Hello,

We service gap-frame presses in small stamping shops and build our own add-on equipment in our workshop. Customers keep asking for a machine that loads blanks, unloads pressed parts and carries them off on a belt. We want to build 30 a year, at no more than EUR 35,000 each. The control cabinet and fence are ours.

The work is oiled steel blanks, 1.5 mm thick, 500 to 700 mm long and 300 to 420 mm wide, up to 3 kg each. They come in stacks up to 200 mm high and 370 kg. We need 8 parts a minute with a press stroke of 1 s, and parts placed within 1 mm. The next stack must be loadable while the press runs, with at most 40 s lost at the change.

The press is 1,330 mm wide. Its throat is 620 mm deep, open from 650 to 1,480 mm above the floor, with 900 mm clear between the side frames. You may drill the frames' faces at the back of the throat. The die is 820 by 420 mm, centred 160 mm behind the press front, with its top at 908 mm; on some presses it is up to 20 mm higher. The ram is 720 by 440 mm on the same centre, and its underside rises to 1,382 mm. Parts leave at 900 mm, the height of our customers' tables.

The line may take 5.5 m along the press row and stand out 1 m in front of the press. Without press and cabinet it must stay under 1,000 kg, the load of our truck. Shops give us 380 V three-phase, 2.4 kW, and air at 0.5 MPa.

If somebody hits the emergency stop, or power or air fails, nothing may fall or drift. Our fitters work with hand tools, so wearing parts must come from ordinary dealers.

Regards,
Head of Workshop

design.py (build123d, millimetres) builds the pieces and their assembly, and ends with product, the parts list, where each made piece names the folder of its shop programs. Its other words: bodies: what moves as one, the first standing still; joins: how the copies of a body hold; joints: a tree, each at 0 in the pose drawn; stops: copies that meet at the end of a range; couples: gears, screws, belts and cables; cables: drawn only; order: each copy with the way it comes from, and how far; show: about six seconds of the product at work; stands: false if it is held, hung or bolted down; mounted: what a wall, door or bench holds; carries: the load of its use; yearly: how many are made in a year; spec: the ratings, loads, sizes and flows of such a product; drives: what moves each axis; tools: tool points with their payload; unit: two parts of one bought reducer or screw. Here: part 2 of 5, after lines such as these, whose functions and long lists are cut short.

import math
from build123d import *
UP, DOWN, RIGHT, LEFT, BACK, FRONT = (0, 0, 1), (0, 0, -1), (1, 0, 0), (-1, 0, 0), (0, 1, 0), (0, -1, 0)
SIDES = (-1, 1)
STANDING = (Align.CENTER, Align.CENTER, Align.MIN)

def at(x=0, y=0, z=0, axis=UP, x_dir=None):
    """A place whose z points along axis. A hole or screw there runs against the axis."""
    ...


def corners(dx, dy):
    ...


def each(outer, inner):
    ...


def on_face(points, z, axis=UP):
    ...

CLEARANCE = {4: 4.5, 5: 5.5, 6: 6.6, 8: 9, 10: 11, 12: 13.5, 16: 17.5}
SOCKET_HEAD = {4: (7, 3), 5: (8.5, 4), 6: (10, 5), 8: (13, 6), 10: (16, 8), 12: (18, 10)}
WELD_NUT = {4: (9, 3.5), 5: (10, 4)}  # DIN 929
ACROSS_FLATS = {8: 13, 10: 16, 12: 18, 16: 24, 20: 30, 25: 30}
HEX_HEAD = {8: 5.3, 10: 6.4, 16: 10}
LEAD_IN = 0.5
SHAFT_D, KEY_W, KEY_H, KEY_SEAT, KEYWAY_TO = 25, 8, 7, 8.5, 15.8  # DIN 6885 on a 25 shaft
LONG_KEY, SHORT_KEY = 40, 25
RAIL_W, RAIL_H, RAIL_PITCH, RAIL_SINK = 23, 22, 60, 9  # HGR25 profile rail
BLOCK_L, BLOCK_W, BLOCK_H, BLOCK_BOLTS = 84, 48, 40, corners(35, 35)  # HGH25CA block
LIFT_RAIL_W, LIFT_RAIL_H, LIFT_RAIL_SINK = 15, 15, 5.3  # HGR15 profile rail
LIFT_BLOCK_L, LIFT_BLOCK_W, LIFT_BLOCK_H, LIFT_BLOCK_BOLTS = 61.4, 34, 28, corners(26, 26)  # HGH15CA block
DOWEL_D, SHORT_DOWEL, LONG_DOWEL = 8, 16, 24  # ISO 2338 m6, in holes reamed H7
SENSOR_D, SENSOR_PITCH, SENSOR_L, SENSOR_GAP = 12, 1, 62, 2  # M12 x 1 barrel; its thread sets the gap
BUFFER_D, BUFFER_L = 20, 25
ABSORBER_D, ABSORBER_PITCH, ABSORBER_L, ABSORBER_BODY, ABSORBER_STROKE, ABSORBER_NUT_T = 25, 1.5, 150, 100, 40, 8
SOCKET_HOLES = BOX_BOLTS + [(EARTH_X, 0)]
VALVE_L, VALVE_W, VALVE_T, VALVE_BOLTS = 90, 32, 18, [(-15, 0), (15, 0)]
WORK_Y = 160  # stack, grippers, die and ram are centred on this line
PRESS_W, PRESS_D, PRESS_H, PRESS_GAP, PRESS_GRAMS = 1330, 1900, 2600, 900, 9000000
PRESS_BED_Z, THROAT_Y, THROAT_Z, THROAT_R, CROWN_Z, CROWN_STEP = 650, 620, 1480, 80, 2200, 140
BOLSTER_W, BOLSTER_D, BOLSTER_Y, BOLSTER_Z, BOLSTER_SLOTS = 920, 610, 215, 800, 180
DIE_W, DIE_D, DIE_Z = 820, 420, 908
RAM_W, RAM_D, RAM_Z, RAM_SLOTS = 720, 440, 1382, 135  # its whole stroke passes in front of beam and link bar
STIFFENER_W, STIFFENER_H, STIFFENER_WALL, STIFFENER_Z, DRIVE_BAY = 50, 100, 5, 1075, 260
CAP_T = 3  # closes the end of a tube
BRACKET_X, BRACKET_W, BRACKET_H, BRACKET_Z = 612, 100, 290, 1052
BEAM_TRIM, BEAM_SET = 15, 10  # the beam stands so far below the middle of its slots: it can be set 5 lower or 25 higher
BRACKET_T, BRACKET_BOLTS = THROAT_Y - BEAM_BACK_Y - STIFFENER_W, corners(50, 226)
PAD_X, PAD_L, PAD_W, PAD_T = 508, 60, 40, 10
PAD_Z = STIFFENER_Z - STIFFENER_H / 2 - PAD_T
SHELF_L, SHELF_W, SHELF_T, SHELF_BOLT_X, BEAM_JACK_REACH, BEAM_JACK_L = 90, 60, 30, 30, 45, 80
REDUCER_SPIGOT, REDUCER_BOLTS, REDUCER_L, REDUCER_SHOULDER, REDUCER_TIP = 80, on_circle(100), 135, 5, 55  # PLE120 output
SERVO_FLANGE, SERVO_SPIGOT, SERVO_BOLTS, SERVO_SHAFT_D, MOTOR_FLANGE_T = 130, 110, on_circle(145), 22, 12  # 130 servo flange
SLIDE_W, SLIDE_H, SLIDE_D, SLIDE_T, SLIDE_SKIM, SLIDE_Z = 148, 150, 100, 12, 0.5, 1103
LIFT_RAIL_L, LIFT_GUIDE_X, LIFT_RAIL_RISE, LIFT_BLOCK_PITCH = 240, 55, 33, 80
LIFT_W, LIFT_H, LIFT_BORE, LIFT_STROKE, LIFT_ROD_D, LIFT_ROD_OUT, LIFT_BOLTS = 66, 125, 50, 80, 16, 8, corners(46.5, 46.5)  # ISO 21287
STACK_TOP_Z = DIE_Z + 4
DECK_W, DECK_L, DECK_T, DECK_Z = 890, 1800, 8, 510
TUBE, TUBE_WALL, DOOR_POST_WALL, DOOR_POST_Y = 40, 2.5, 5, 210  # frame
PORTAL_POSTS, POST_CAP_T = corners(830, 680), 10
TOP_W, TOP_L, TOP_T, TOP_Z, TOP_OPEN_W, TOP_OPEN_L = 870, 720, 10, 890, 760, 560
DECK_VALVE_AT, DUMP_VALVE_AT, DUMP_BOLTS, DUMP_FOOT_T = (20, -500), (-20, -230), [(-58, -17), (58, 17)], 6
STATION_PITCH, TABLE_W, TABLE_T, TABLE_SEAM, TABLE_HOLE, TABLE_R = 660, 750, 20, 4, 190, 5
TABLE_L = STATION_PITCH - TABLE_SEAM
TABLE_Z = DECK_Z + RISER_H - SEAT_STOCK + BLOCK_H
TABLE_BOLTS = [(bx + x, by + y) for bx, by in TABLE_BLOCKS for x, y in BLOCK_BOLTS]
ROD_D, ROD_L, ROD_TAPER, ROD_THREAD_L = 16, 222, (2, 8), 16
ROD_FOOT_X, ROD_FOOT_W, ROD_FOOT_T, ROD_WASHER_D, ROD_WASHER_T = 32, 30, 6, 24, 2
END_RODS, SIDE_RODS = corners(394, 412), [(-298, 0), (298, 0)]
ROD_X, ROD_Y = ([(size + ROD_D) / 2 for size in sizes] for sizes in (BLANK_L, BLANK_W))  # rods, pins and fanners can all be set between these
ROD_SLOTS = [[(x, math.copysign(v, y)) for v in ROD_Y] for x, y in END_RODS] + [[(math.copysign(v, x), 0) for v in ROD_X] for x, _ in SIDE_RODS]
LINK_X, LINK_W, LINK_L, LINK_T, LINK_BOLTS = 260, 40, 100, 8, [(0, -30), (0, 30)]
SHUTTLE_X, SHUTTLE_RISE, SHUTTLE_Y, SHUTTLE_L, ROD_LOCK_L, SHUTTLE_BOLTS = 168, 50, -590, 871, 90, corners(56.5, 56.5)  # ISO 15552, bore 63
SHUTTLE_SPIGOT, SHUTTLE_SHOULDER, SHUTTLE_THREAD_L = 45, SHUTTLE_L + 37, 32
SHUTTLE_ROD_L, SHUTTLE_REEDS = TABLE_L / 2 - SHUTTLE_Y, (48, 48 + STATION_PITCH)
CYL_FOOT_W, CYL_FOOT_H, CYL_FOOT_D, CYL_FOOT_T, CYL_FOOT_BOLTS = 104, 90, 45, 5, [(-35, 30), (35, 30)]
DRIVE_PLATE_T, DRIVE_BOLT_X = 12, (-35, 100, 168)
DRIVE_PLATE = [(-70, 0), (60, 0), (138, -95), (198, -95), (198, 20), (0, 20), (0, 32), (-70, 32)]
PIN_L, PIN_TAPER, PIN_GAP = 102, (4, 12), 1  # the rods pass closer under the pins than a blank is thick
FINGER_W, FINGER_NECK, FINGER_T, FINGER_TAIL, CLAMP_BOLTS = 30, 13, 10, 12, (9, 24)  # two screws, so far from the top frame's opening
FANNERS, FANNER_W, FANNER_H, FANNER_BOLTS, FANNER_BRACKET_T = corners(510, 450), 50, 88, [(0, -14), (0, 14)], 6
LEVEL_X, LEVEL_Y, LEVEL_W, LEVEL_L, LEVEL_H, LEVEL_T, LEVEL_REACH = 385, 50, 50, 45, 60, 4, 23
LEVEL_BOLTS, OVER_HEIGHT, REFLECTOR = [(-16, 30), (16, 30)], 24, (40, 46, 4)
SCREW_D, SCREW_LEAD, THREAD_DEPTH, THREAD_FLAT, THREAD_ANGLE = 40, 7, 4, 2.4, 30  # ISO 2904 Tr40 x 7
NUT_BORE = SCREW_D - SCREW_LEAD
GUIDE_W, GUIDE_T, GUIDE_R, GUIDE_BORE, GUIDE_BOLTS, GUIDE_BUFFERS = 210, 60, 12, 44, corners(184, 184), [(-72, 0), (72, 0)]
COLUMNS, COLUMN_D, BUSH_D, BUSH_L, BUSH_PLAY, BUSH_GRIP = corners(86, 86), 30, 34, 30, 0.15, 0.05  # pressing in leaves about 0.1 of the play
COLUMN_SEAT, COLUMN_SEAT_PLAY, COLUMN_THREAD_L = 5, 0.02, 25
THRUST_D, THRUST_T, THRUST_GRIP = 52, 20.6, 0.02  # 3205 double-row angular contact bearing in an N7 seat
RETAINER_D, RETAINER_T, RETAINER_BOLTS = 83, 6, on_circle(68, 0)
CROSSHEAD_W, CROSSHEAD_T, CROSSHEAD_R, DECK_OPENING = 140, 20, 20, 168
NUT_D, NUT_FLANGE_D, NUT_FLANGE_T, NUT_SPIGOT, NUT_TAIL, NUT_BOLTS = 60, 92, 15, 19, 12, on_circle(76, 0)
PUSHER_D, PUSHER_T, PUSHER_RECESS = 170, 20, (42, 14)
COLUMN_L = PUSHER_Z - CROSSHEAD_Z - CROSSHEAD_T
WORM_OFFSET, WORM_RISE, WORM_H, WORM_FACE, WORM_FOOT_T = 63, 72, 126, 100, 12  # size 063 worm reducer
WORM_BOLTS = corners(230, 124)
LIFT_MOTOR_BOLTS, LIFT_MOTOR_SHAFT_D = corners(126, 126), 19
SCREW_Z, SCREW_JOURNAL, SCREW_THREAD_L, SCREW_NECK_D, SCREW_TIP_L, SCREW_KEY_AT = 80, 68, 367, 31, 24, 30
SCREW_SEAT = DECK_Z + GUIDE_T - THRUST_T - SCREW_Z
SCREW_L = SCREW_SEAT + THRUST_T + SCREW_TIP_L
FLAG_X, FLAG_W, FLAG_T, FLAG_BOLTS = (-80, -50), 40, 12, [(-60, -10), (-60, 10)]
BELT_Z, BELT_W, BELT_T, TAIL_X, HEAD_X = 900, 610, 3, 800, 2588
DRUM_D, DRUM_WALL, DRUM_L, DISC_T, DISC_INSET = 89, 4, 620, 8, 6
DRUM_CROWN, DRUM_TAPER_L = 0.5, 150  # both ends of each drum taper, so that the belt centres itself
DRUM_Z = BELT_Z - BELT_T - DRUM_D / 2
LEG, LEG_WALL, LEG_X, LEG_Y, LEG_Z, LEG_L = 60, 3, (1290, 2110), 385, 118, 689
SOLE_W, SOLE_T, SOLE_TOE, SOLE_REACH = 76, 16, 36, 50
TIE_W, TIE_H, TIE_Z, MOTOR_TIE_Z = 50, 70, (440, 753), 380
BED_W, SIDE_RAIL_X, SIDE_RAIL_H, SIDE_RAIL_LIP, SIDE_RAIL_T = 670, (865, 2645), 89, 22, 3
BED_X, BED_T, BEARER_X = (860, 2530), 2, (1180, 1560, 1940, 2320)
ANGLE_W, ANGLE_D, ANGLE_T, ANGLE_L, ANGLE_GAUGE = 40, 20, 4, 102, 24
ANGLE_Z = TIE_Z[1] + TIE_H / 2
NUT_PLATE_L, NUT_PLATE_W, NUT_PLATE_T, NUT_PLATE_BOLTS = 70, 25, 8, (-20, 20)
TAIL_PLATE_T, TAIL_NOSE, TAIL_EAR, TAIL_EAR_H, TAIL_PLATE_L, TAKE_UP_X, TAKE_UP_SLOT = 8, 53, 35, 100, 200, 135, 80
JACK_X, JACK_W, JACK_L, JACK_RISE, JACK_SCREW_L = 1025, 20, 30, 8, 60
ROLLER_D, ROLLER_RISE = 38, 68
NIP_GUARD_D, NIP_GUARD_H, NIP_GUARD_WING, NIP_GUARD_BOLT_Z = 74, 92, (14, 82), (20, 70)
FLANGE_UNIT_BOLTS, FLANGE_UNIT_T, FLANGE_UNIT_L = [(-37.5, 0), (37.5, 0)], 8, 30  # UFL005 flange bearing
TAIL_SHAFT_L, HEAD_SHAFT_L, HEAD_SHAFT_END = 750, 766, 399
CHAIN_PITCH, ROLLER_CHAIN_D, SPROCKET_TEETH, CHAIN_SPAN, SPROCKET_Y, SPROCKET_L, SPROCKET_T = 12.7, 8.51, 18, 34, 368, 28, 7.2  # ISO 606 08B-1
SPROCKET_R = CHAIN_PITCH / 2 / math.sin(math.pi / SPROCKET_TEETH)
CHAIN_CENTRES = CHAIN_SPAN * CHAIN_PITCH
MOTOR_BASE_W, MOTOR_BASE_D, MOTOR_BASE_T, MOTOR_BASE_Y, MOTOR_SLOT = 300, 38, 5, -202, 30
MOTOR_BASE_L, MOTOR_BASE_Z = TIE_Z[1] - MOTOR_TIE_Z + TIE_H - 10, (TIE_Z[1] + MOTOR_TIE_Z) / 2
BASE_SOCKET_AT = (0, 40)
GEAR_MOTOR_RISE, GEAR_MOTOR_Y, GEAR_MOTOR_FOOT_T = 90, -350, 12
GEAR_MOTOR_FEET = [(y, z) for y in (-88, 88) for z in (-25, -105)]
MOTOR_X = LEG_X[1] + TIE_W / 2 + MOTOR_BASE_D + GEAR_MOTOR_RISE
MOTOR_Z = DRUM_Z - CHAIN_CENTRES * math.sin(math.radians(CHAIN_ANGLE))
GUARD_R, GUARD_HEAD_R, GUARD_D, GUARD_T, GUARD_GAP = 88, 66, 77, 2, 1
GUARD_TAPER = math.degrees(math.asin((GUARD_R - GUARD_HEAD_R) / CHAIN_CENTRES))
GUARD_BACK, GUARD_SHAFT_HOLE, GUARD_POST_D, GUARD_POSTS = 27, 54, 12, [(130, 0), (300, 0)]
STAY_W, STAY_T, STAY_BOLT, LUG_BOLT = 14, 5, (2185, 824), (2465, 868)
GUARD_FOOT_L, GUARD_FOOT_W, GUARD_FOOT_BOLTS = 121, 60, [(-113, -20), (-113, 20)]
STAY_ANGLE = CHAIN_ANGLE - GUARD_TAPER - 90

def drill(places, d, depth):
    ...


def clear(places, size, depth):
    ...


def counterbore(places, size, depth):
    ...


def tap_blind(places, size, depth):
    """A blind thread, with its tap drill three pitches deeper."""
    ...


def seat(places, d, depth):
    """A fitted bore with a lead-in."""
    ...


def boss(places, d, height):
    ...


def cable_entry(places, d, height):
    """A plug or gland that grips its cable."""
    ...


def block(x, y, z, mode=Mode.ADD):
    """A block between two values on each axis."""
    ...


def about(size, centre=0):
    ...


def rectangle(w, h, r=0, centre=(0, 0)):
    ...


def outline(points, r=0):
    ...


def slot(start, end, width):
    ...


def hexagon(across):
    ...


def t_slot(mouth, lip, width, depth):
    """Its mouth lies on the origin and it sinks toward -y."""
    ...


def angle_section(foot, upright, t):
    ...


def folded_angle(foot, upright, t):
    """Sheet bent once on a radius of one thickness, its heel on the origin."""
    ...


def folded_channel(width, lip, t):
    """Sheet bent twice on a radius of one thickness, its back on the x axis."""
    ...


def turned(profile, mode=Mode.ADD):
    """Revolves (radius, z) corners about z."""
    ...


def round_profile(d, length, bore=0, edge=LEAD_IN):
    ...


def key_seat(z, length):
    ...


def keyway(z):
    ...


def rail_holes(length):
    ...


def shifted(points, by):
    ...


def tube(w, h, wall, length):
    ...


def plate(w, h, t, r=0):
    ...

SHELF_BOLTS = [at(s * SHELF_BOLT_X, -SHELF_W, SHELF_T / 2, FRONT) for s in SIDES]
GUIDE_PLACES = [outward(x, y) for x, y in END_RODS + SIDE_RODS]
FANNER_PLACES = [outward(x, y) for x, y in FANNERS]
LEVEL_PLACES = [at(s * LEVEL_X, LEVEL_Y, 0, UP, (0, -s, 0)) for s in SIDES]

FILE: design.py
def clamp_reach(place):
    """How far outside a pin or fanner its two screws stand, and how far it can be set inward and outward."""
    sideways = abs(place.x_axis.direction.X) > 0.5
    stands, edge, limits = (abs(place.position.X), TOP_OPEN_W / 2, ROD_X) if sideways else (abs(place.position.Y), TOP_OPEN_L / 2, ROD_Y)
    rod = SIDE_RODS[-1][0] if sideways else END_RODS[-1][1]
    return [edge + bolt - stands for bolt in CLAMP_BOLTS], [limit - rod for limit in limits]


def clamp_bolts(places, z):
    return [place * at(x, 0, z) for place in places for x in clamp_reach(place)[0]]


def clamp_slot(places):
    """The ends of the slot that serves every blank at all these places."""
    spots = [x - shift for bolts, shifts in map(clamp_reach, places) for x in bolts for shift in shifts]
    return min(spots), max(spots)


def make_top_frame():
    with BuildPart() as frame:
        with BuildSketch():
            RectangleRounded(TOP_W, TOP_L, 4)
            RectangleRounded(TOP_OPEN_W, TOP_OPEN_L, 10, mode=Mode.SUBTRACT)
        extrude(amount=TOP_T)
        clear(on_face(PORTAL_POSTS, TOP_T), 8, TOP_T)
        drill(clamp_bolts(GUIDE_PLACES + FANNER_PLACES, TOP_T), 8, TOP_T)
        drill(each(LEVEL_PLACES, on_face(LEVEL_BOLTS, TOP_T)), 6, TOP_T)
    return frame.part


PIN_PROFILE = [(ROD_D / 2 - PIN_TAPER[0], 0), (ROD_D / 2, PIN_TAPER[1]), (ROD_D / 2, PIN_L - PIN_TAPER[1]), (ROD_D / 2 - PIN_TAPER[0], PIN_L), (0, PIN_L), (0, 0)]


def make_guide_pin():
    """Carries a stack rod's line on above the top frame, so that the table can pass beneath."""
    with BuildPart() as pin:
        turned(PIN_PROFILE)
    return pin.part


def make_pin_finger():
    near, far = clamp_slot(GUIDE_PLACES)
    half = [(ROD_D / 4, -FINGER_NECK / 2), (ROD_D, -FINGER_NECK / 2), (2 * ROD_D, -FINGER_W / 2), (far + FINGER_TAIL, -FINGER_W / 2)]
    with BuildPart() as finger:
        with BuildSketch():
            add(outline(half + [(x, -y) for x, y in half[::-1]]))
            Circle(ROD_D / 2, mode=Mode.SUBTRACT)
            add(slot((near, 0), (far, 0), CLEARANCE[8]), mode=Mode.SUBTRACT)
        extrude(amount=FINGER_T)
    return finger.part


def make_fanner_bracket():
    near, far = clamp_slot(FANNER_PLACES)
    with BuildPart() as bracket:
        with BuildSketch():
            add(rectangle(far + FINGER_TAIL + FANNER_W / 2, FANNER_W, 3, ((far + FINGER_TAIL - FANNER_W / 2) / 2, 0)))
            add(slot((near, 0), (far, 0), CLEARANCE[8]), mode=Mode.SUBTRACT)
        extrude(amount=FANNER_BRACKET_T)
        clear(on_face(FANNER_BOLTS, FANNER_BRACKET_T), 6, FANNER_BRACKET_T)
    return bracket.part


LEVEL_SENSORS = [at(0, 0, STACK_TOP_Z - TOP_Z + rise, FRONT) for rise in (0, OVER_HEIGHT)]


def make_level_bracket():
    """One holds the two light barriers, which look across the stack whatever its size; the other holds their reflector."""
    with BuildPart() as bracket:
        extrude(Plane.YZ * folded_angle(LEVEL_L, LEVEL_H, LEVEL_T), LEVEL_W / 2, both=True)
        clear(on_face(LEVEL_BOLTS, LEVEL_T), 6, LEVEL_T)
        drill(LEVEL_SENSORS, SENSOR_D, LEVEL_T)
    return bracket.part


# ================================================================ Shuttle table
def make_table_plate():
    with BuildPart() as table:
        with BuildSketch():
            RectangleRounded(TABLE_W, TABLE_L, TABLE_R)
            Circle(TABLE_HOLE / 2, mode=Mode.SUBTRACT)
            for start, end in ROD_SLOTS:
                add(slot(start, end, CLEARANCE[8]), mode=Mode.SUBTRACT)
        extrude(amount=TABLE_T)
        counterbore(on_face(TABLE_BOLTS, TABLE_T), 6, TABLE_T)
        drill(on_face(corners(2 * LINK_X, STATION_PITCH - 2 * LINK_BOLTS[1][1]), TABLE_T), 8, TABLE_T)
        tap_blind([at(x, TABLE_L / 2, TABLE_T / 2, BACK) for x in DRIVE_BOLT_X], 8, 20)
    return table.part


def make_table_link():
    with BuildPart() as link:
        extrude(rectangle(LINK_W, LINK_L, 5), LINK_T)
        clear(on_face(LINK_BOLTS, LINK_T), 8, LINK_T)
    return link.part


def make_drive_plate():
    with BuildPart() as lug:
        extrude(outline(DRIVE_PLATE, 4), DRIVE_PLATE_T)
        clear([at(x, TABLE_T / 2, DRIVE_PLATE_T) for x in DRIVE_BOLT_X], 8, DRIVE_PLATE_T)
        clear([at(SHUTTLE_X, DECK_Z + SHUTTLE_RISE - TABLE_Z, DRIVE_PLATE_T)], 16, DRIVE_PLATE_T)
    return lug.part


CYL_FOOT_CAP_BOLTS = [at(x, CYL_FOOT_T, SHUTTLE_RISE + z, BACK) for x, z in SHUTTLE_BOLTS]


def make_cylinder_foot():
    with BuildPart() as foot:
        extrude(Plane.YZ * folded_angle(CYL_FOOT_D, CYL_FOOT_H, CYL_FOOT_T), CYL_FOOT_W / 2, both=True)
        drill([at(0, CYL_FOOT_T, SHUTTLE_RISE, BACK)], SHUTTLE_SPIGOT + 1, CYL_FOOT_T)
        clear(CYL_FOOT_CAP_BOLTS + on_face(CYL_FOOT_BOLTS, CYL_FOOT_T), 8, CYL_FOOT_T)
    return foot.part


ROD_PROFILE = [*round_profile(ROD_D, ROD_L)[:2], (ROD_D / 2, ROD_L - ROD_TAPER[1]), (ROD_D / 2 - ROD_TAPER[0], ROD_L), (0, ROD_L), (0, 0)]


def relief(d, root, z):
    """The groove in which a thread runs out."""
    turned([(root / 2, z[0]), (d / 2, z[0]), (d / 2, z[1]), (root / 2, z[1])], Mode.SUBTRACT)


def make_stack_rod():
    with BuildPart() as rod:
        turned(ROD_PROFILE)
        tap_blind([at(0, 0, 0, DOWN)], 8, ROD_THREAD_L)
    return rod.part


def make_rod_foot():
    """Braces a rod on the side away from the stack, and bridges the table's slot."""
    with BuildPart() as foot:
        with BuildSketch():
            add(rectangle(ROD_FOOT_X, ROD_FOOT_W, 3, (ROD_FOOT_X / 2, 0)))
            Circle(ROD_D / 2, mode=Mode.SUBTRACT)
        extrude(amount=ROD_FOOT_T)
    return foot.part


# ================================================================ Stack lift
def make_guide_block():
    with BuildPart() as guide:
        extrude(rectangle(GUIDE_W, GUIDE_W, GUIDE_R), GUIDE_T)
        seat(on_face(COLUMNS, GUIDE_T), BUSH_D, GUIDE_T)
        seat([at(z=GUIDE_T)], THRUST_D - THRUST_GRIP, THRUST_T)
        drill([at(z=GUIDE_T)], GUIDE_BORE, GUIDE_T)
        counterbore(on_face(GUIDE_BOLTS, GUIDE_T), 8, GUIDE_T)
        tap_blind(on_face(GUIDE_BUFFERS + RETAINER_BOLTS, GUIDE_T), 6, 14)
    return guide.part


def make_bearing_retainer():
    """Holds the screw down when the pusher lands on its buffers."""
    with BuildPart() as retainer:
        boss([at()], RETAINER_D, RETAINER_T)
        drill([at(z=RETAINER_T)], GUIDE_BORE, RETAINER_T)
        clear(on_face(RETAINER_BOLTS, RETAINER_T), 6, RETAINER_T)
    return retainer.part


BUSH_PROFILE = round_profile(BUSH_D + BUSH_GRIP, BUSH_L, COLUMN_D + BUSH_PLAY)


def make_guide_bush():
    with BuildPart() as bush:
        turned(BUSH_PROFILE)
    return bush.part


COLUMN_PROFILE = shifted(round_profile(COLUMN_D, COLUMN_L + COLUMN_SEAT, edge=1), (0, -COLUMN_SEAT))
COLUMN_ENDS = [at(0, 0, -COLUMN_SEAT, DOWN), at(z=COLUMN_L)]


def make_guide_column():
    with BuildPart() as column:
        turned(COLUMN_PROFILE)
        tap_blind(COLUMN_ENDS, 12, COLUMN_THREAD_L)
    return column.part


def make_crosshead():
    with BuildPart() as crosshead:
        extrude(rectangle(CROSSHEAD_W, CROSSHEAD_W, CROSSHEAD_R), CROSSHEAD_T)
        seat([at(0, 0, 0, DOWN)], NUT_D, CROSSHEAD_T)
        seat(on_face(COLUMNS, CROSSHEAD_T), COLUMN_D + COLUMN_SEAT_PLAY, COLUMN_SEAT)
        clear(on_face(COLUMNS, CROSSHEAD_T), 12, CROSSHEAD_T)
        drill(on_face(NUT_BOLTS + FLAG_BOLTS, CROSSHEAD_T), 6, CROSSHEAD_T)
    return crosshead.part


def make_limit_flag():
    """Hangs under the crosshead; its lower and upper edges trip the two limits."""
    with BuildPart() as flag:
        block(FLAG_X, about(FLAG_W), (0, FLAG_T))
        clear(on_face(FLAG_BOLTS, FLAG_T), 6, FLAG_T)
    return flag.part


def trapezoidal_groove(crest, root, z):
    """A right-hand groove between two heights, which crosses +x at every whole lead."""
    mouth = crest + math.copysign(LEAD_IN, crest - root)
    half = THREAD_FLAT / 2 + abs(mouth - root) * math.tan(math.radians(THREAD_ANGLE / 2))
    section = Plane.XZ * outline([(root, -THREAD_FLAT / 2), (mouth, -half), (mouth, half), (root, THREAD_FLAT / 2)])
    turn = sweep(section, Edge.make_helix(SCREW_LEAD, SCREW_LEAD, root), is_frenet=True, mode=Mode.PRIVATE)
    with Locations(*[(0, 0, k * SCREW_LEAD) for k in range(z[0] // SCREW_LEAD - 1, z[1] // SCREW_LEAD + 2)]):
        add(turn, clean=False, mode=Mode.SUBTRACT)


NUT_END = -NUT_FLANGE_T - NUT_TAIL
NUT_PROFILE = [
    (NUT_D / 2 - 1, NUT_END), (NUT_D / 2, NUT_END + 1), (NUT_D / 2, -NUT_FLANGE_T), (NUT_FLANGE_D / 2, -NUT_FLANGE_T), (NUT_FLANGE_D / 2, 0),
    (NUT_D / 2 - 0.05, 0), (NUT_D / 2 - 0.05, NUT_SPIGOT - 1), (NUT_D / 2 - 1, NUT_SPIGOT), (NUT_BORE / 2, NUT_SPIGOT), (NUT_BORE / 2, NUT_END)]


def make_lift_nut():
    with BuildPart() as nut:
        turned(NUT_PROFILE)
        clear(on_face(NUT_BOLTS, 0), 6, NUT_FLANGE_T)
        trapezoidal_groove(NUT_BORE / 2, NUT_BORE / 2 + THREAD_DEPTH, (NUT_END, NUT_SPIGOT))
    return nut.part


SCREW_THREAD_END, SCREW_TIP = SCREW_JOURNAL + SCREW_THREAD_L, SCREW_L - SCREW_TIP_L
SCREW_TIP_D, SCREW_TIP_PITCH, SCREW_RELIEF, SCREW_CHAMFER, CENTRE_HOLE = 20, 1.5, (17.6, 3), 4, 4
SCREW_PROFILE = [
    (SHAFT_D / 2 - 1, 0), (SHAFT_D / 2 - 0.02, 1), (SHAFT_D / 2 - 0.02, SCREW_JOURNAL),
    (SCREW_D / 2 - SCREW_CHAMFER, SCREW_JOURNAL), (SCREW_D / 2, SCREW_JOURNAL + SCREW_CHAMFER),
    (SCREW_D / 2, SCREW_THREAD_END - SCREW_CHAMFER), (SCREW_NECK_D / 2, SCREW_THREAD_END),
    (SCREW_NECK_D / 2, SCREW_SEAT), (SHAFT_D / 2, SCREW_SEAT), (SHAFT_D / 2, SCREW_TIP - SCREW_RELIEF[1] - LEAD_IN),
    (SHAFT_D / 2 - LEAD_IN, SCREW_TIP - SCREW_RELIEF[1]), (SCREW_TIP_D / 2, SCREW_TIP - SCREW_RELIEF[1]),
    (SCREW_TIP_D / 2, SCREW_L - 1), (SCREW_TIP_D / 2 - 1, SCREW_L), (CENTRE_HOLE * math.tan(math.radians(30)), SCREW_L), (0, SCREW_L - CENTRE_HOLE), (0, 0)]


def make_lift_screw():
    with BuildPart() as screw:
        turned(SCREW_PROFILE)
        relief(SCREW_TIP_D, SCREW_RELIEF[0], (SCREW_TIP - SCREW_RELIEF[1], SCREW_TIP))
        key_seat(SCREW_KEY_AT, LONG_KEY)
        trapezoidal_groove(SCREW_D / 2, SCREW_D / 2 - THREAD_DEPTH, (SCREW_JOURNAL, SCREW_THREAD_END))
    return screw.part


PUSHER_PROFILE = round_profile(PUSHER_D, PUSHER_T, edge=1)


def make_pusher():
    with BuildPart() as pusher:
        turned(PUSHER_PROFILE)
        counterbore(on_face(COLUMNS, PUSHER_T), 12, PUSHER_T)
        drill([at(0, 0, 0, DOWN)], *PUSHER_RECESS)  # clears the screw's tip and nuts while the buffers give
    return pusher.part


# ================================================================ Conveyor
def make_leg():
    return tube(LEG, LEG, LEG_WALL, LEG_L)


def make_leg_sole():
    with BuildPart() as sole:
        extrude(rectangle(SOLE_W, SOLE_W + SOLE_TOE, 3, (0, SOLE_TOE / 2)), SOLE_T)
        drill([at(0, SOLE_REACH, SOLE_T)], 16, SOLE_T)
    return sole.part


def make_leg_cap():
    return plate(LEG - LEG_WALL, LEG - LEG_WALL, CAP_T, LEG_WALL)


def make_long_tie():
    return tube(TIE_W, TIE_H, LEG_WALL, LEG_X[1] - LEG_X[0] - LEG)


def make_cross_tie():
    return tube(TIE_W, TIE_H, LEG_WALL, 2 * LEG_Y - LEG)


ANGLE_BOLTS = [at(ANGLE_GAUGE, ANGLE_T, DRUM_Z - ANGLE_Z + z, BACK) for z in NUT_PLATE_BOLTS]


def make_bed_bracket():
    with BuildPart() as bracket:
        extrude(angle_section(ANGLE_W, ANGLE_D, ANGLE_T), ANGLE_L)
        clear(ANGLE_BOLTS, 8, ANGLE_T)
    return bracket.part


def make_motor_base():
    """The gear motor slides down its slots to tension the chain."""
    with BuildPart() as base:
        extrude(Plane.YZ * folded_channel(MOTOR_BASE_W, MOTOR_BASE_D, MOTOR_BASE_T), MOTOR_BASE_L / 2, both=True)
        with BuildSketch():
            with Locations(*[(MOTOR_Z + y - MOTOR_BASE_Z, GEAR_MOTOR_Y - z - MOTOR_BASE_Y) for y, z in GEAR_MOTOR_FEET]):
                SlotOverall(MOTOR_SLOT, CLEARANCE[8])
        extrude(amount=MOTOR_BASE_T, mode=Mode.SUBTRACT)
        drill(on_face(shifted(SOCKET_HOLES, BASE_SOCKET_AT), MOTOR_BASE_T), 5, MOTOR_BASE_T)
        drill([at(MOTOR_Z + z - MOTOR_BASE_Z, -MOTOR_BASE_W / 2, -x - GEAR_MOTOR_RISE, FRONT) for x, z in GUARD_FOOT_BOLTS], 5, MOTOR_BASE_T)
    return base.part


def make_side_rail():
    """Its origin lies on the head drum's axis."""
    bolts = [(x - HEAD_X, y) for x in LEG_X for y in NUT_PLATE_BOLTS] + [(TAIL_X + TAKE_UP_X + x - HEAD_X, 0) for x in NUT_PLATE_BOLTS]
    with BuildPart() as rail:
        extrude(Plane.YZ.offset(SIDE_RAIL_X[0] - HEAD_X) * folded_channel(SIDE_RAIL_H, SIDE_RAIL_LIP, SIDE_RAIL_T), SIDE_RAIL_X[1] - SIDE_RAIL_X[0])
        clear(on_face(bolts + FLANGE_UNIT_BOLTS, SIDE_RAIL_T), 8, SIDE_RAIL_T)
        drill([at(z=SIDE_RAIL_T)], SHAFT_D + 10, SIDE_RAIL_T)
        clear([at(x - HEAD_X, DRUM_Z - z, SIDE_RAIL_T) for x, z in (STAY_BOLT, LUG_BOLT)], 5, SIDE_RAIL_T)
        clear([at(x - HEAD_X, 0, SIDE_RAIL_T) for x in BEARER_X], 8, SIDE_RAIL_T)
    return rail.part


BEARER_L = BED_W - 2 * (SIDE_RAIL_T + POST_CAP_T)


def make_bed_bearer():
    return tube(TUBE, TUBE, TUBE_WALL, BEARER_L)


def make_bed():
    with BuildPart() as bed:
        extrude(Plane.YZ * folded_channel(DRUM_L, (DRUM_D - TUBE) / 2, BED_T), BED_X[1] - BED_X[0])
    return bed.part


def make_nut_plate():
    with BuildPart() as nut_plate:
        extrude(rectangle(NUT_PLATE_L, NUT_PLATE_W), NUT_PLATE_T)
        drill([at(x, 0, NUT_PLATE_T) for x in NUT_PLATE_BOLTS], 8, NUT_PLATE_T)
    return nut_plate.part


def make_tail_plate():
    edge = SIDE_RAIL_H / 2
    with BuildPart() as tail:
        with BuildSketch():
            add(outline([(-TAIL_NOSE, -edge), (TAIL_PLATE_L, -edge), (TAIL_PLATE_L, edge), (TAIL_EAR, edge), (TAIL_EAR, TAIL_EAR_H), (-TAIL_NOSE, TAIL_EAR_H)], 5))
            Circle(SHAFT_D / 2 + 5, mode=Mode.SUBTRACT)
            with Locations((TAKE_UP_X, 0)):
                SlotOverall(TAKE_UP_SLOT, CLEARANCE[8], mode=Mode.SUBTRACT)
        extrude(amount=TAIL_PLATE_T)
        drill(on_face(FLANGE_UNIT_BOLTS, TAIL_PLATE_T), 8, TAIL_PLATE_T)
        clear([at(0, ROLLER_RISE, TAIL_PLATE_T)], 8, TAIL_PLATE_T)
        tap_blind([at(-TAIL_NOSE, z, TAIL_PLATE_T / 2, LEFT) for z in NIP_GUARD_BOLT_Z], 4, 10)
    return tail.part


NIP_GUARD_BOLTS = [at(s * (BED_W + TAIL_PLATE_T) / 2, 0, NIP_GUARD_H - z, FRONT) for s in SIDES for z in NIP_GUARD_BOLT_Z]


def make_nip_guard():
    """Closes the tail between its plates, where the belt runs in under the idle roller."""
    wing, wing_h = NIP_GUARD_WING
    with BuildPart() as guard:
        extrude(Plane.YZ * folded_angle(NIP_GUARD_D, NIP_GUARD_H, GUARD_T), BED_W / 2 - GUARD_GAP, both=True)
        block(about(BED_W + 2 * wing), (0, GUARD_T), (NIP_GUARD_H - wing_h, NIP_GUARD_H))
        clear(NIP_GUARD_BOLTS, 4, GUARD_T)
    return guard.part


def make_jack_block():
    with BuildPart() as jack:
        extrude(rectangle(JACK_W, JACK_L), JACK_W)
        drill([at(JACK_W / 2, 0, JACK_RISE, RIGHT)], 8, JACK_W)
    return jack.part


DRUM_PROFILE = [(DRUM_D / 2 - DRUM_CROWN, 0), (DRUM_D / 2, DRUM_TAPER_L), (DRUM_D / 2, DRUM_L - DRUM_TAPER_L), (DRUM_D / 2 - DRUM_CROWN, DRUM_L),
                (DRUM_D / 2 - DRUM_WALL, DRUM_L), (DRUM_D / 2 - DRUM_WALL, 0)]


def make_drum_tube():
    with BuildPart() as drum:
        turned(DRUM_PROFILE)
    return drum.part


def make_drum_disc():
    with BuildPart() as disc:
        with BuildSketch():
            Circle(DRUM_D / 2 - DRUM_WALL - 0.2)
            Circle(SHAFT_D / 2 + 0.1, mode=Mode.SUBTRACT)
        extrude(amount=DISC_T)
    return disc.part


TAIL_SHAFT_PROFILE = round_profile(SHAFT_D, TAIL_SHAFT_L, edge=1)
HEAD_SHAFT_PROFILE = round_profile(SHAFT_D, HEAD_SHAFT_L, edge=1)
HEAD_KEY_AT = HEAD_SHAFT_L - HEAD_SHAFT_END + SPROCKET_Y + SPROCKET_L / 2


def make_tail_shaft():
    with BuildPart() as shaft:
        turned(TAIL_SHAFT_PROFILE)
    return shaft.part


def make_head_shaft():
    with BuildPart() as shaft:
        turned(HEAD_SHAFT_PROFILE)
        key_seat(HEAD_KEY_AT, SHORT_KEY)
    return shaft.part


def guard_outline(inset=0):
    """Round the motor's sprocket at the origin, and the drum's along x."""
    s, c = math.sin(math.radians(GUARD_TAPER)), math.cos(math.radians(GUARD_TAPER))
    low, high = GUARD_R - inset, GUARD_HEAD_R - inset
    with BuildSketch() as sketch:
        with BuildLine():
            motor = ThreePointArc((low * s, low * c), (-low, 0), (low * s, -low * c))
            drum = ThreePointArc((CHAIN_CENTRES + high * s, -high * c), (CHAIN_CENTRES + high, 0), (CHAIN_CENTRES + high * s, high * c))
            Line(motor @ 1, drum @ 0)
            Line(drum @ 1, motor @ 0)
        make_face()
    return sketch.sketch


def make_guard_face():
    with BuildPart() as face:
        extrude(guard_outline(), GUARD_T, dir=UP)
    return face.part


def make_guard_back():
    with BuildPart() as back:
        extrude(guard_outline(GUARD_T + 0.1), GUARD_T, dir=UP)
        drill([at(x, 0, GUARD_T) for x in (0, CHAIN_CENTRES)], GUARD_SHAFT_HOLE, GUARD_T)
        clear(on_face(GUARD_POSTS, GUARD_T), 5, GUARD_T)
    return back.part


def make_guard_post():
    """Stands between the chain's two runs, and holds the guard's face."""
    with BuildPart() as post:
        boss([at()], GUARD_POST_D, GUARD_D - GUARD_BACK - GUARD_T)
        tap_blind([at(0, 0, 0, DOWN)], 5, 12)
    return post.part


def make_guard_band():
    with BuildPart() as band:
        with BuildSketch():
            add(guard_outline())
            add(guard_outline(GUARD_T), mode=Mode.SUBTRACT)
            with Locations(Rot(0, 0, GUARD_TAPER) * Pos(CHAIN_CENTRES / 2, -GUARD_R)):
                Rectangle(0.5, 4 * GUARD_T, mode=Mode.SUBTRACT)  # welded seam
        extrude(amount=GUARD_D, dir=UP)
    return band.part


def guard_strap(bolt):
    """From a screw in the side rail, square onto the guard's upper flank."""
    way = math.radians(STAY_ANGLE)
    length = (MOTOR_X - bolt[0]) * math.cos(way) + (MOTOR_Z - bolt[1]) * math.sin(way) - GUARD_R
    with BuildPart() as strap:
        with BuildSketch():
            Circle(STAY_W / 2)
            Rectangle(length, STAY_W, align=(Align.MIN, Align.CENTER))
        extrude(amount=STAY_T)
        clear([at(z=STAY_T)], 5, STAY_T)
    return strap.part


def make_guard_foot():
    """Ties the guard's lower end to the flange of the motor base."""
    with BuildPart() as foot:
        with BuildSketch():
            add(rectangle(GUARD_FOOT_L, GUARD_FOOT_W, 3, (-GUARD_FOOT_L / 2, 0)))
            Circle(GUARD_R, mode=Mode.SUBTRACT)
        extrude(amount=STAY_T)
        clear(on_face(GUARD_FOOT_BOLTS, STAY_T), 5, STAY_T)
    return foot.part


def make_guard_stay():
    return guard_strap(STAY_BOLT)


def make_guard_lug():
    return guard_strap(LUG_BOLT)


# ================================================================ Bought: the press
PRESS_BOLTS = [at(s * BRACKET_X + x, THROAT_Y, BRACKET_Z + BEAM_SET + z, FRONT) for s in SIDES for x, z in BRACKET_BOLTS]

SHELVES = [at(s * PAD_X, THROAT_Y, PAD_Z - BEAM_TRIM - SHELF_T) for s in SIDES]
SHELF_HOLES = each(each(SHELVES, SHELF_BOLTS), [at(z=-SHELF_W)])
PRESS_PLUG = at(PRESS_W / 2, THROAT_Y + 140, STIFFENER_Z, RIGHT)  # its cam switches and clutch release


def make_press():
    """The customer's machine, with its bolster, lower die and raised ram."""
    with BuildPart() as press:
        with BuildSketch(Plane.YZ) as side:
            add(outline([(0, 0), (PRESS_D, 0), (PRESS_D, PRESS_H), (0, PRESS_H), (0, CROWN_Z), (CROWN_STEP, CROWN_Z), (CROWN_STEP, THROAT_Z),
                         (THROAT_Y, THROAT_Z), (THROAT_Y, PRESS_BED_Z), (0, PRESS_BED_Z)]))
            fillet(side.vertices().filter_by(lambda v: abs(v.X - THROAT_Y) < 1), THROAT_R)
            fillet(side.vertices().sort_by_distance((CROWN_STEP, CROWN_Z))[0], THROAT_R / 2)
        extrude(amount=PRESS_W / 2, both=True)
        block(about(PRESS_GAP), (0, PRESS_D), (PRESS_BED_Z, THROAT_Z), Mode.SUBTRACT)
        extrude(Plane.XY.offset(PRESS_BED_Z) * rectangle(BOLSTER_W, BOLSTER_D, 40, (0, BOLSTER_Y)), BOLSTER_Z - PRESS_BED_Z)
        extrude(Plane.XY.offset(RAM_Z) * rectangle(RAM_W, RAM_D, 40, (0, WORK_Y)), THROAT_Z - RAM_Z)
        for k in range(-2, 3):
            extrude(at(k * BOLSTER_SLOTS, BOLSTER_Y, BOLSTER_Z, FRONT) * t_slot(18, 30, 36, 52), BOLSTER_D / 2, both=True, mode=Mode.SUBTRACT)
            extrude(at(k * RAM_SLOTS, WORK_Y, RAM_Z, BACK) * t_slot(14, 12, 30, 32), RAM_D / 2, both=True, mode=Mode.SUBTRACT)
        extrude(Plane.XY.offset(BOLSTER_Z) * rectangle(DIE_W, DIE_D, 40, (0, WORK_Y)), DIE_Z - BOLSTER_Z)
        drill(PRESS_BOLTS, 16, 32)
        drill(SHELF_HOLES, 12, 24)
        cable_entry([PRESS_PLUG], 26, 20)
    return press.part


# ================================================================ Bought: fasteners
def make_socket_screw(d, length):
    head, key = SOCKET_HEAD[d]
    with BuildPart() as screw:
        turned([(0, -length), (d / 2 - 0.5, -length), (d / 2, 0.5 - length), (d / 2, 0), (head / 2, 0), (head / 2, 0.9 * d), (head / 2 - 0.1 * d, d), (0, d)])
        extrude(Plane.XY.offset(d) * hexagon(key), -0.55 * d, mode=Mode.SUBTRACT)
    return screw.part


def make_hex_bolt(d, length):
    with BuildPart() as bolt:
        extrude(hexagon(ACROSS_FLATS[d]), HEX_HEAD[d])
        boss([at(0, 0, 0, DOWN)], d, length)
    return bolt.part


def make_set_screw(d, length):
    with BuildPart() as screw:
        turned([(0, -length), (d / 2 - 0.6, -length), (d / 2, 0.6 - length), (d / 2, 0), (0, 0)])
        extrude(hexagon(d / 2), -d / 2, mode=Mode.SUBTRACT)
    return screw.part


def make_nut(d, height):
    with BuildPart() as nut:
        extrude(hexagon(ACROSS_FLATS[d]), height)
        drill([at(z=height)], d, height)
    return nut.part


def make_weld_nut(d):
    across, height = WELD_NUT[d]
    with BuildPart() as nut:
        extrude(hexagon(across), height)
        drill([at(z=height)], d, height)
    return nut.part


def make_washer(bore, d, t):
    with BuildPart() as washer:
        boss([at()], d, t)
        drill([at(z=t)], bore, t)
    return washer.part


def make_dowel(length):
    with BuildPart() as dowel:
        turned(round_profile(DOWEL_D, length, edge=0.8))
    return dowel.part


PISTON_THREAD = at(z=-SLIDE_T)


def make_shoulder_screw():
    """ISO 7379; its shoulder floats in the slide, so that the rod takes no side load."""
    with BuildPart() as screw:
        stepped([(18, 0, 9), (12, -SLIDE_T, 0), (10, -SLIDE_T - 16, -SLIDE_T)])
        extrude(Plane.XY.offset(9) * hexagon(6), -5, mode=Mode.SUBTRACT)
    return screw.part


def make_key(length):
    with BuildPart() as key:
        with BuildSketch(Plane.YZ.offset(KEY_SEAT)):
            SlotOverall(length, KEY_W, rotation=90)
        extrude(amount=KEY_H)
    return key.part


def make_slot_nut():
    with BuildPart() as nut:
        extrude(rectangle(10, 10, 1), -4)
        block(about(10), about(5.9), (0, 1.5))  # neck
        drill([at(z=1.5)], 5, 5.5)
    return nut.part


def make_buffer():
    with BuildPart() as buffer:
        turned(round_profile(BUFFER_D, BUFFER_L, edge=1))
        boss([at(0, 0, 0, DOWN)], 6, 12)
    return buffer.part


def make_shock_absorber():
    mouth = ABSORBER_BODY - ABSORBER_L
    with BuildPart() as absorber:
        stepped([(ABSORBER_D, -ABSORBER_L, mouth), (8, mouth, 0), (20, mouth + ABSORBER_STROKE, 0)])
    return absorber.part


# ================================================================ Bought: guides and bearings
def rail_section(play=0):
    half = [(RAIL_W / 2 + play, 0), (RAIL_W / 2 + play, 6 + play), (8 + play, 9.5 + play), (8 + play, 12.5 - play),
            (RAIL_W / 2 + play, 16 - play), (RAIL_W / 2 + play, 20 + play), (9.5 + play, RAIL_H + play)]
    return outline(half + [(-x, y) for x, y in half[::-1]])


def make_rail(length):
    with BuildPart() as rail:
        extrude(Plane.YZ * rail_section(), length / 2, both=True)
        drill(on_face(rail_holes(length), RAIL_H), 7, RAIL_H)
        drill(on_face(rail_holes(length), RAIL_H), 11, RAIL_SINK)
    return rail.part


def make_rail_block():
    with BuildPart() as runner:
        block(about(58), about(BLOCK_W), (5.5, BLOCK_H))
        block(about(BLOCK_L), about(BLOCK_W - 2), (5.5, BLOCK_H - 2))  # return caps with wipers
        extrude(Plane.YZ * rail_section(0.03), BLOCK_L, both=True, mode=Mode.SUBTRACT)
        drill(on_face(BLOCK_BOLTS, BLOCK_H), 6, 8)
    return runner.part


def lift_rail_section(play=0):
    side, waist = LIFT_RAIL_W / 2 + play, 5.5 + play
    half = [(side, 0), (side, 5 + play), (waist, 7 + play), (waist, 9 - play), (side, 11 - play), (side, LIFT_RAIL_H + play)]
    return outline(half + [(-x, y) for x, y in half[::-1]])


def make_lift_rail():
    with BuildPart() as rail:
        extrude(Plane.YZ * lift_rail_section(), LIFT_RAIL_L / 2, both=True)
        clear(on_face(rail_holes(LIFT_RAIL_L), LIFT_RAIL_H), 4, LIFT_RAIL_H)
        drill(on_face(rail_holes(LIFT_RAIL_L), LIFT_RAIL_H), 7.5, LIFT_RAIL_SINK)
    return rail.part


def make_lift_block():
    with BuildPart() as runner:
        block(about(39.4), about(LIFT_BLOCK_W), (4.3, LIFT_BLOCK_H))
        block(about(LIFT_BLOCK_L), about(LIFT_BLOCK_W - 2), (4.3, LIFT_BLOCK_H - 2))  # return caps with wipers
        extrude(Plane.YZ * lift_rail_section(0.03), LIFT_BLOCK_L, both=True, mode=Mode.SUBTRACT)
        drill(on_face(LIFT_BLOCK_BOLTS, LIFT_BLOCK_H), 4, 5)
    return runner.part


def raceway(play=0):
    return [(18 + play, 0), (18 + play, 3), (21 + play, 6), (21 + play, THRUST_T - 6), (18 + play, THRUST_T - 3), (18 + play, THRUST_T)]


def make_thrust_cup():
    with BuildPart() as cup:
        turned([*raceway(0.03), (THRUST_D / 2, THRUST_T), (THRUST_D / 2, 0)])
    return cup.part


def make_thrust_cone():
    with BuildPart() as cone:
        turned([(SHAFT_D / 2 + 1, 0), *raceway(), (SHAFT_D / 2, THRUST_T), (SHAFT_D / 2, 1)])
    return cone.part


INSERT_PROFILE = [(SHAFT_D / 2, 1), (17, 1), (17, 3), (20, 3), (20, 13), (17, 13), (17, 18), (19, 18), (19, FLANGE_UNIT_L), (SHAFT_D / 2, FLANGE_UNIT_L)]
INSERT_SCREW = at(SHAFT_D / 2 + 6, 0, 24, RIGHT)


def make_bearing_housing():
    with BuildPart() as housing:
        extrude(outline([(-58, 0), (0, -34), (58, 0), (0, 34)], 11), FLANGE_UNIT_T)
        boss([at()], 54, 17)
        turned([(0, 0), (17.5, 0), (17.5, 2.95), (20.03, 2.95), (20.03, 13.05), (17.5, 13.05), (17.5, 17), (0, 17)], Mode.SUBTRACT)
        clear(on_face(FLANGE_UNIT_BOLTS, FLANGE_UNIT_T), 8, FLANGE_UNIT_T)
    return housing.part


def make_bearing_insert():
    with BuildPart() as insert:
        turned(INSERT_PROFILE)
        drill([INSERT_SCREW * Pos(0, 0, 1)], 6, 9)
    return insert.part


# ================================================================ Bought: motors and reducers
def stepped(steps, play=0):
    """A shaft's (diameter, from z, to z) steps; with play, the room in which it turns."""
    for d, start, end in steps:
        with Locations((0, 0, start - play)):
            Cylinder(d / 2 + play, end - start + 2 * play, align=STANDING, mode=Mode.SUBTRACT if play else Mode.ADD)


RUNNING = 0.04
REDUCER_OUTPUT = [(80, -70, -35), (35, -35, REDUCER_SHOULDER), (SHAFT_D - 0.02, REDUCER_SHOULDER, REDUCER_TIP)]
REDUCER_INPUT = [(12, -71, -50), (40, -85, -71), (52, -115, -85), (40, -127, -115)]
SERVO_ROTOR = [(25, -200, -150), (70, -150, -30), (25, -30, 6), (SERVO_SHAFT_D, 6, 55)]
WORM_WHEEL = [(40, 20, 58), (100, 58, 86), (40, 86, WORM_H)]
WORM = [(30, -60, -40), (25, -40, 40), (34, 40, WORM_FACE - 6)]
LIFT_ROTOR = [(22, -280, -190), (80, -190, -50), (22, -50, 3), (LIFT_MOTOR_SHAFT_D, 3, 40)]
GEAR_MOTOR_OUTPUT = [(60, -90, -30), (32, -30, 18), (SHAFT_D, 18, 49)]
WORM_AXIS = at(WORM_OFFSET, 0, WORM_RISE, BACK)


def feather(d, z, mode=Mode.ADD):
    """The 6 mm key that comes in a motor's shaft, or its way."""
    block((0, d / 2 + 2.5), about(6), z, mode)


def make_reducer_case():
    with BuildPart() as case:
        stepped([(115, -95, 0), (REDUCER_SPIGOT - 0.04, 0, 4)])
        extrude(Plane.XY.offset(-REDUCER_L) * rectangle(SERVO_FLANGE, SERVO_FLANGE, 8), REDUCER_L - 95)
        drill([at(0, 0, -REDUCER_L, DOWN)], SERVO_SPIGOT, 8)
        stepped(REDUCER_OUTPUT + REDUCER_INPUT, RUNNING)
        drill(on_face(REDUCER_BOLTS, 0), 10, 16)
        drill(on_face(SERVO_BOLTS, -REDUCER_L, DOWN), 8, 16)
    return case.part


def make_reducer_output():
    with BuildPart() as output:
        stepped(REDUCER_OUTPUT)
        key_seat((REDUCER_SHOULDER + REDUCER_TIP) / 2, LONG_KEY)
        drill([at(z=REDUCER_TIP)], 10, 22)
        stepped(REDUCER_INPUT[:1], RUNNING)  # the sun wheel's room
    return output.part


def make_reducer_input():
    with BuildPart() as hub:
        stepped(REDUCER_INPUT)
        drill([at(0, 0, -REDUCER_L, DOWN)], SERVO_SHAFT_D, 57)
        feather(SERVO_SHAFT_D, (-REDUCER_L, -82), Mode.SUBTRACT)
    return hub.part


SERVO_PLUGS = [at(SERVO_FLANGE / 2, 0, -28, RIGHT), at(44, 0, -208, RIGHT)]


def make_servo_case():
    with BuildPart() as case:
        extrude(rectangle(SERVO_FLANGE, SERVO_FLANGE, 8), -190)
        for x, y in corners(SERVO_FLANGE, SERVO_FLANGE):
            extrude(Plane.XY.offset(-MOTOR_FLANGE_T) * rectangle(50, 50, 11, (x, y)), -190, mode=Mode.SUBTRACT)
        stepped([(SERVO_SPIGOT - 0.04, 0, 5), (92, -226, -190)])  # spigot and encoder cap
        cable_entry(SERVO_PLUGS, 26, 28)
        stepped(SERVO_ROTOR, RUNNING)
        clear(on_face(SERVO_BOLTS, 0), 8, MOTOR_FLANGE_T)
    return case.part


def make_servo_rotor():
    with BuildPart() as rotor:
        stepped(SERVO_ROTOR)
        feather(SERVO_SHAFT_D, (12, 50))
    return rotor.part


WORM_MOTOR_BOLTS = [WORM_AXIS * p for p in on_face(LIFT_MOTOR_BOLTS, WORM_FACE)]


def make_worm_case():
    with BuildPart() as case:
        extrude(rectangle(254, 150, 10), WORM_FOOT_T)
        stepped([(100, WORM_FOOT_T, 30), (128, 30, 114), (90, 114, WORM_H)])
        boss([WORM_AXIS * Pos(0, 0, -72)], 76, 72 + WORM_FACE)
        extrude(WORM_AXIS * Pos(0, 0, WORM_FACE) * rectangle(150, 150, 12), -12)
        stepped(WORM_WHEEL, RUNNING)
        with Locations(WORM_AXIS):
            stepped(WORM + [(30, WORM_FACE - 7, WORM_FACE), (80, WORM_FACE - 4, WORM_FACE)], RUNNING)
        clear(on_face(WORM_BOLTS, WORM_FOOT_T), 8, WORM_FOOT_T)
        drill(WORM_MOTOR_BOLTS, 8, 12)
    return case.part


def make_worm_wheel():
    with BuildPart() as wheel:
        stepped(WORM_WHEEL)
        seat([at(z=WORM_H)], SHAFT_D, WORM_H)
        keyway((0, WORM_H))
    return wheel.part


def make_worm():
    with BuildPart() as worm:
        stepped(WORM)
        drill([at(z=WORM_FACE)], LIFT_MOTOR_SHAFT_D, 42)
        feather(LIFT_MOTOR_SHAFT_D, (WORM_FACE - 40, WORM_FACE), Mode.SUBTRACT)
    return worm.part


def finned(d, z):
    with BuildSketch() as sketch:
        Circle(d / 2 - 10)
        with PolarLocations(d / 2 - 7, 20):
            Rectangle(14, 4)
    extrude(Plane.XY.offset(z[0]) * sketch.sketch, z[1] - z[0])


LIFT_MOTOR_GLAND, GEAR_MOTOR_GLAND = at(0, 115, -105, BACK), at(92, 0, -215, DOWN)


def make_lift_motor_case():
    with BuildPart() as case:
        extrude(rectangle(150, 150, 12), -MOTOR_FLANGE_T)
        stepped([(80, 0, 3), (130, -30, -MOTOR_FLANGE_T), (156, -300, -205)])  # spigot, end shield, cowl over brake and fan
        finned(156, (-205, -30))
        block(about(80), (60, 115), (-150, -60))  # terminal box
        cable_entry([LIFT_MOTOR_GLAND], 22, 20)
        stepped(LIFT_ROTOR, RUNNING)
        clear(on_face(LIFT_MOTOR_BOLTS, 0), 8, MOTOR_FLANGE_T)
    return case.part


def make_lift_motor_rotor():
    with BuildPart() as rotor:
        stepped(LIFT_ROTOR)
        feather(LIFT_MOTOR_SHAFT_D, (8, 36))
    return rotor.part


GEAR_MOTOR_BOLTS = [at(GEAR_MOTOR_FOOT_T - GEAR_MOTOR_RISE, y, z, RIGHT) for y, z in GEAR_MOTOR_FEET]


def make_gear_motor_case():
    with BuildPart() as case:
        turned([(0, 12), (32, 12), (36, 0), (66, 0), (76, -12), (76, -125), (0, -125)])
        finned(140, (-235, -125))
        turned([(0, -235), (74, -235), (74, -330), (60, -345), (0, -345)])  # cowl over brake and fan
        block((-GEAR_MOTOR_RISE, GEAR_MOTOR_FOOT_T - GEAR_MOTOR_RISE), about(200), (-115, -15))
        block((-GEAR_MOTOR_RISE, 0), about(110), (-115, -15))
        block((55, 105), about(70), (-215, -145))  # terminal box
        cable_entry([GEAR_MOTOR_GLAND], 22, 20)
        stepped(GEAR_MOTOR_OUTPUT, RUNNING)
        clear(GEAR_MOTOR_BOLTS, 8, GEAR_MOTOR_FOOT_T)
    return case.part


def make_gear_motor_shaft():
    with BuildPart() as shaft:
        stepped(GEAR_MOTOR_OUTPUT)
        key_seat(SPROCKET_Y + GEAR_MOTOR_Y + SPROCKET_L / 2, SHORT_KEY)
    return shaft.part


# ================================================================ Bought: conveyor parts
SPROCKET_SCREW = at(KEY_SEAT + KEY_H + 8, 0, 9, RIGHT)


def make_sprocket():
    gap = outline([(SPROCKET_R - 1.5, -4), (SPROCKET_R + 4, -6), (SPROCKET_R + 4, 6), (SPROCKET_R - 1.5, 4)])
    with BuildPart() as sprocket:
        with BuildSketch(Plane.XY.offset(SPROCKET_L)):
            Circle(SPROCKET_R + 3)
            with PolarLocations(SPROCKET_R, SPROCKET_TEETH, 90):
                Circle(ROLLER_CHAIN_D / 2 + 0.05, mode=Mode.SUBTRACT)
            with PolarLocations(0, SPROCKET_TEETH, 90):
                add(gap, mode=Mode.SUBTRACT)
        extrude(amount=-SPROCKET_T)
        boss([at()], 48, SPROCKET_L)
        seat([at(0, 0, 0, DOWN)], SHAFT_D, SPROCKET_L)
        keyway((0, SPROCKET_L))
        drill([SPROCKET_SCREW * Pos(0, 0, 1)], 6, 10)
    return sprocket.part


def make_roller_chain():
    wrap = [math.radians(90 + k * 360 / SPROCKET_TEETH) for k in range(SPROCKET_TEETH // 2)]
    half = [(SPROCKET_R * math.cos(a), SPROCKET_R * math.sin(a)) for a in wrap] + [(k * CHAIN_PITCH, -SPROCKET_R) for k in range(CHAIN_SPAN)]
    pins = half + [(CHAIN_CENTRES - x, -y) for x, y in half]
    with BuildPart() as chain:
        with BuildSketch(Plane.XY.offset(3.9), Plane.XY.offset(-7.1)):
            with Locations((CHAIN_CENTRES / 2, 0)):
                SlotCenterToCenter(CHAIN_CENTRES, 2 * SPROCKET_R + 8)
                SlotCenterToCenter(CHAIN_CENTRES, 2 * SPROCKET_R - 8, mode=Mode.SUBTRACT)
            with Locations(*pins):
                Circle(5.9)
        extrude(amount=3.2)
        boss(on_face(pins, -3.9), ROLLER_CHAIN_D, 7.8)
    return chain.part


def make_belt():
    with BuildPart() as belt:
        with BuildSketch():
            SlotCenterToCenter(HEAD_X - TAIL_X, DRUM_D + 2 * BELT_T)
            SlotCenterToCenter(HEAD_X - TAIL_X, DRUM_D, mode=Mode.SUBTRACT)
        extrude(amount=BELT_W / 2, both=True)
    return belt.part


ROLLER_AXLE = [(15, *about(BED_W)), (24, -DRUM_L / 2 + 5, -DRUM_L / 2 + 15), (24, DRUM_L / 2 - 15, DRUM_L / 2 - 5)]
ROLLER_ENDS = [at(0, 0, s * BED_W / 2, (0, 0, s)) for s in SIDES]


def make_roller_axle():
    with BuildPart() as axle:
        stepped(ROLLER_AXLE)
        drill(ROLLER_ENDS, 8, 15)
    return axle.part


def make_roller_shell():
    with BuildPart() as shell:
        stepped([(ROLLER_D, *about(DRUM_L))])
        stepped(ROLLER_AXLE + [(ROLLER_D - 3, *about(DRUM_L - 40))], RUNNING)
    return shell.part


def make_levelling_foot():
    with BuildPart() as foot:
        turned([(0, 0), (30, 0), (30, 6), (12, 22), (8, 30), (8, 150), (0, 150)])
    return foot.part


# ================================================================ Bought: pneumatics
LIFT_HEAD, PISTON_T = 14, 17
LIFT_PORTS = [at(0, -LIFT_W / 2, z, FRONT) for z in (10, LIFT_H - 10)]
LIFT_SWITCHES = [[at(s * LIFT_W / 2, -12, z, (s, 0, 0)) for z in (22, LIFT_H - 22)] for s in SIDES]


def make_lift_cylinder():
    with BuildPart() as body:
        extrude(rectangle(LIFT_W, LIFT_W, 6), LIFT_H)
        drill([at(z=LIFT_H - LIFT_HEAD)], LIFT_BORE, LIFT_STROKE + PISTON_T)
        drill([at(0, 0, 0, DOWN)], LIFT_ROD_D + 2 * RUNNING, LIFT_HEAD)
        for switch, _ in LIFT_SWITCHES:
            block(about(8, switch.position.X), about(4, switch.position.Y), (0, LIFT_H), Mode.SUBTRACT)
        drill(on_face(LIFT_BOLTS, LIFT_H), 8, 16)
        boss(LIFT_PORTS, 13, 12)  # throttles, the lower one with a piloted check valve
    return body.part


def make_lift_piston():
    crown = LIFT_H - LIFT_HEAD
    with BuildPart() as piston:
        stepped([(LIFT_ROD_D, -LIFT_ROD_OUT, crown), (LIFT_BORE - 2 * RUNNING, crown - PISTON_T, crown)])
        drill([at(0, 0, -LIFT_ROD_OUT, DOWN)], 10, 20)
    return piston.part


def make_reed_switch():
    with BuildPart() as switch:
        block(about(4), about(24), (-4, 0.5))
    return switch.part


SHUTTLE_ENDS = on_face(SHUTTLE_BOLTS, 0, DOWN) + on_face(SHUTTLE_BOLTS, SHUTTLE_L)
BARREL_L = SHUTTLE_L - ROD_LOCK_L
SHUTTLE_PORTS = [at(-37.5, 0, z, LEFT) for z in (17, BARREL_L - 17, BARREL_L + ROD_LOCK_L / 2)]
SHUTTLE_SWITCHES = [at(-35, 0, z, LEFT) for z in SHUTTLE_REEDS]


def make_shuttle_cylinder():
    with BuildPart() as barrel:
        extrude(rectangle(70, 70, 14), SHUTTLE_L)
        for z, length in ((0, 34), (BARREL_L - 34, 34), (BARREL_L + 2, ROD_LOCK_L - 2)):  # heads and rod lock
            extrude(Plane.XY.offset(z) * rectangle(75, 75, 6), length)
        stepped([(SHUTTLE_SPIGOT, -4, SHUTTLE_L + 20)])
        boss(SHUTTLE_PORTS, 16, 14)  # throttles
        block((-35, -32.5), about(4), (34, BARREL_L - 34), Mode.SUBTRACT)
        drill([at(0, 0, 34, DOWN)], 63, STATION_PITCH + 28)
        drill([at(z=SHUTTLE_L + 20)], 20 + 2 * RUNNING, ROD_LOCK_L + 90)
        drill(SHUTTLE_ENDS, 8, 16)
    return barrel.part


def make_shuttle_rod():
    with BuildPart() as rod:
        stepped([(63 - 2 * RUNNING, 34, 62), (20, 62, SHUTTLE_SHOULDER), (16, SHUTTLE_SHOULDER, SHUTTLE_SHOULDER + SHUTTLE_THREAD_L)])
    return rod.part


def make_valve():
    with BuildPart() as valve:
        block((-VALVE_L / 2, 22), about(VALVE_W), (0, VALVE_T))
        block((22, VALVE_L / 2), about(VALVE_W - 4), (1, VALVE_T - 1))  # solenoid
        clear(on_face(VALVE_BOLTS, VALVE_T), 4, VALVE_T)
    return valve.part


DUMP_INLET, DUMP_PLUG = at(-50, 0, 24, LEFT), at(20, -16, 51, FRONT)
DUMP_OUTLETS = [at(50, 0, 24, RIGHT), at(-30, 25, 24, BACK), at(30, 25, 24, BACK)]  # shuttle valve, arms, rod lock


def make_dump_valve():
    with BuildPart() as valve:
        extrude(rectangle(130, 50, 4), DUMP_FOOT_T)
        extrude(rectangle(100, 50, 3), 40)
        for s in SIDES:
            block(about(32, s * 20), about(32), (40, 62))  # solenoids
        boss([at(-20, -25, 20, FRONT)], 24, 36)  # silencer
        boss([DUMP_INLET, *DUMP_OUTLETS], 15, 10)
        clear(on_face(DUMP_BOLTS, DUMP_FOOT_T), 5, DUMP_FOOT_T)
    return valve.part
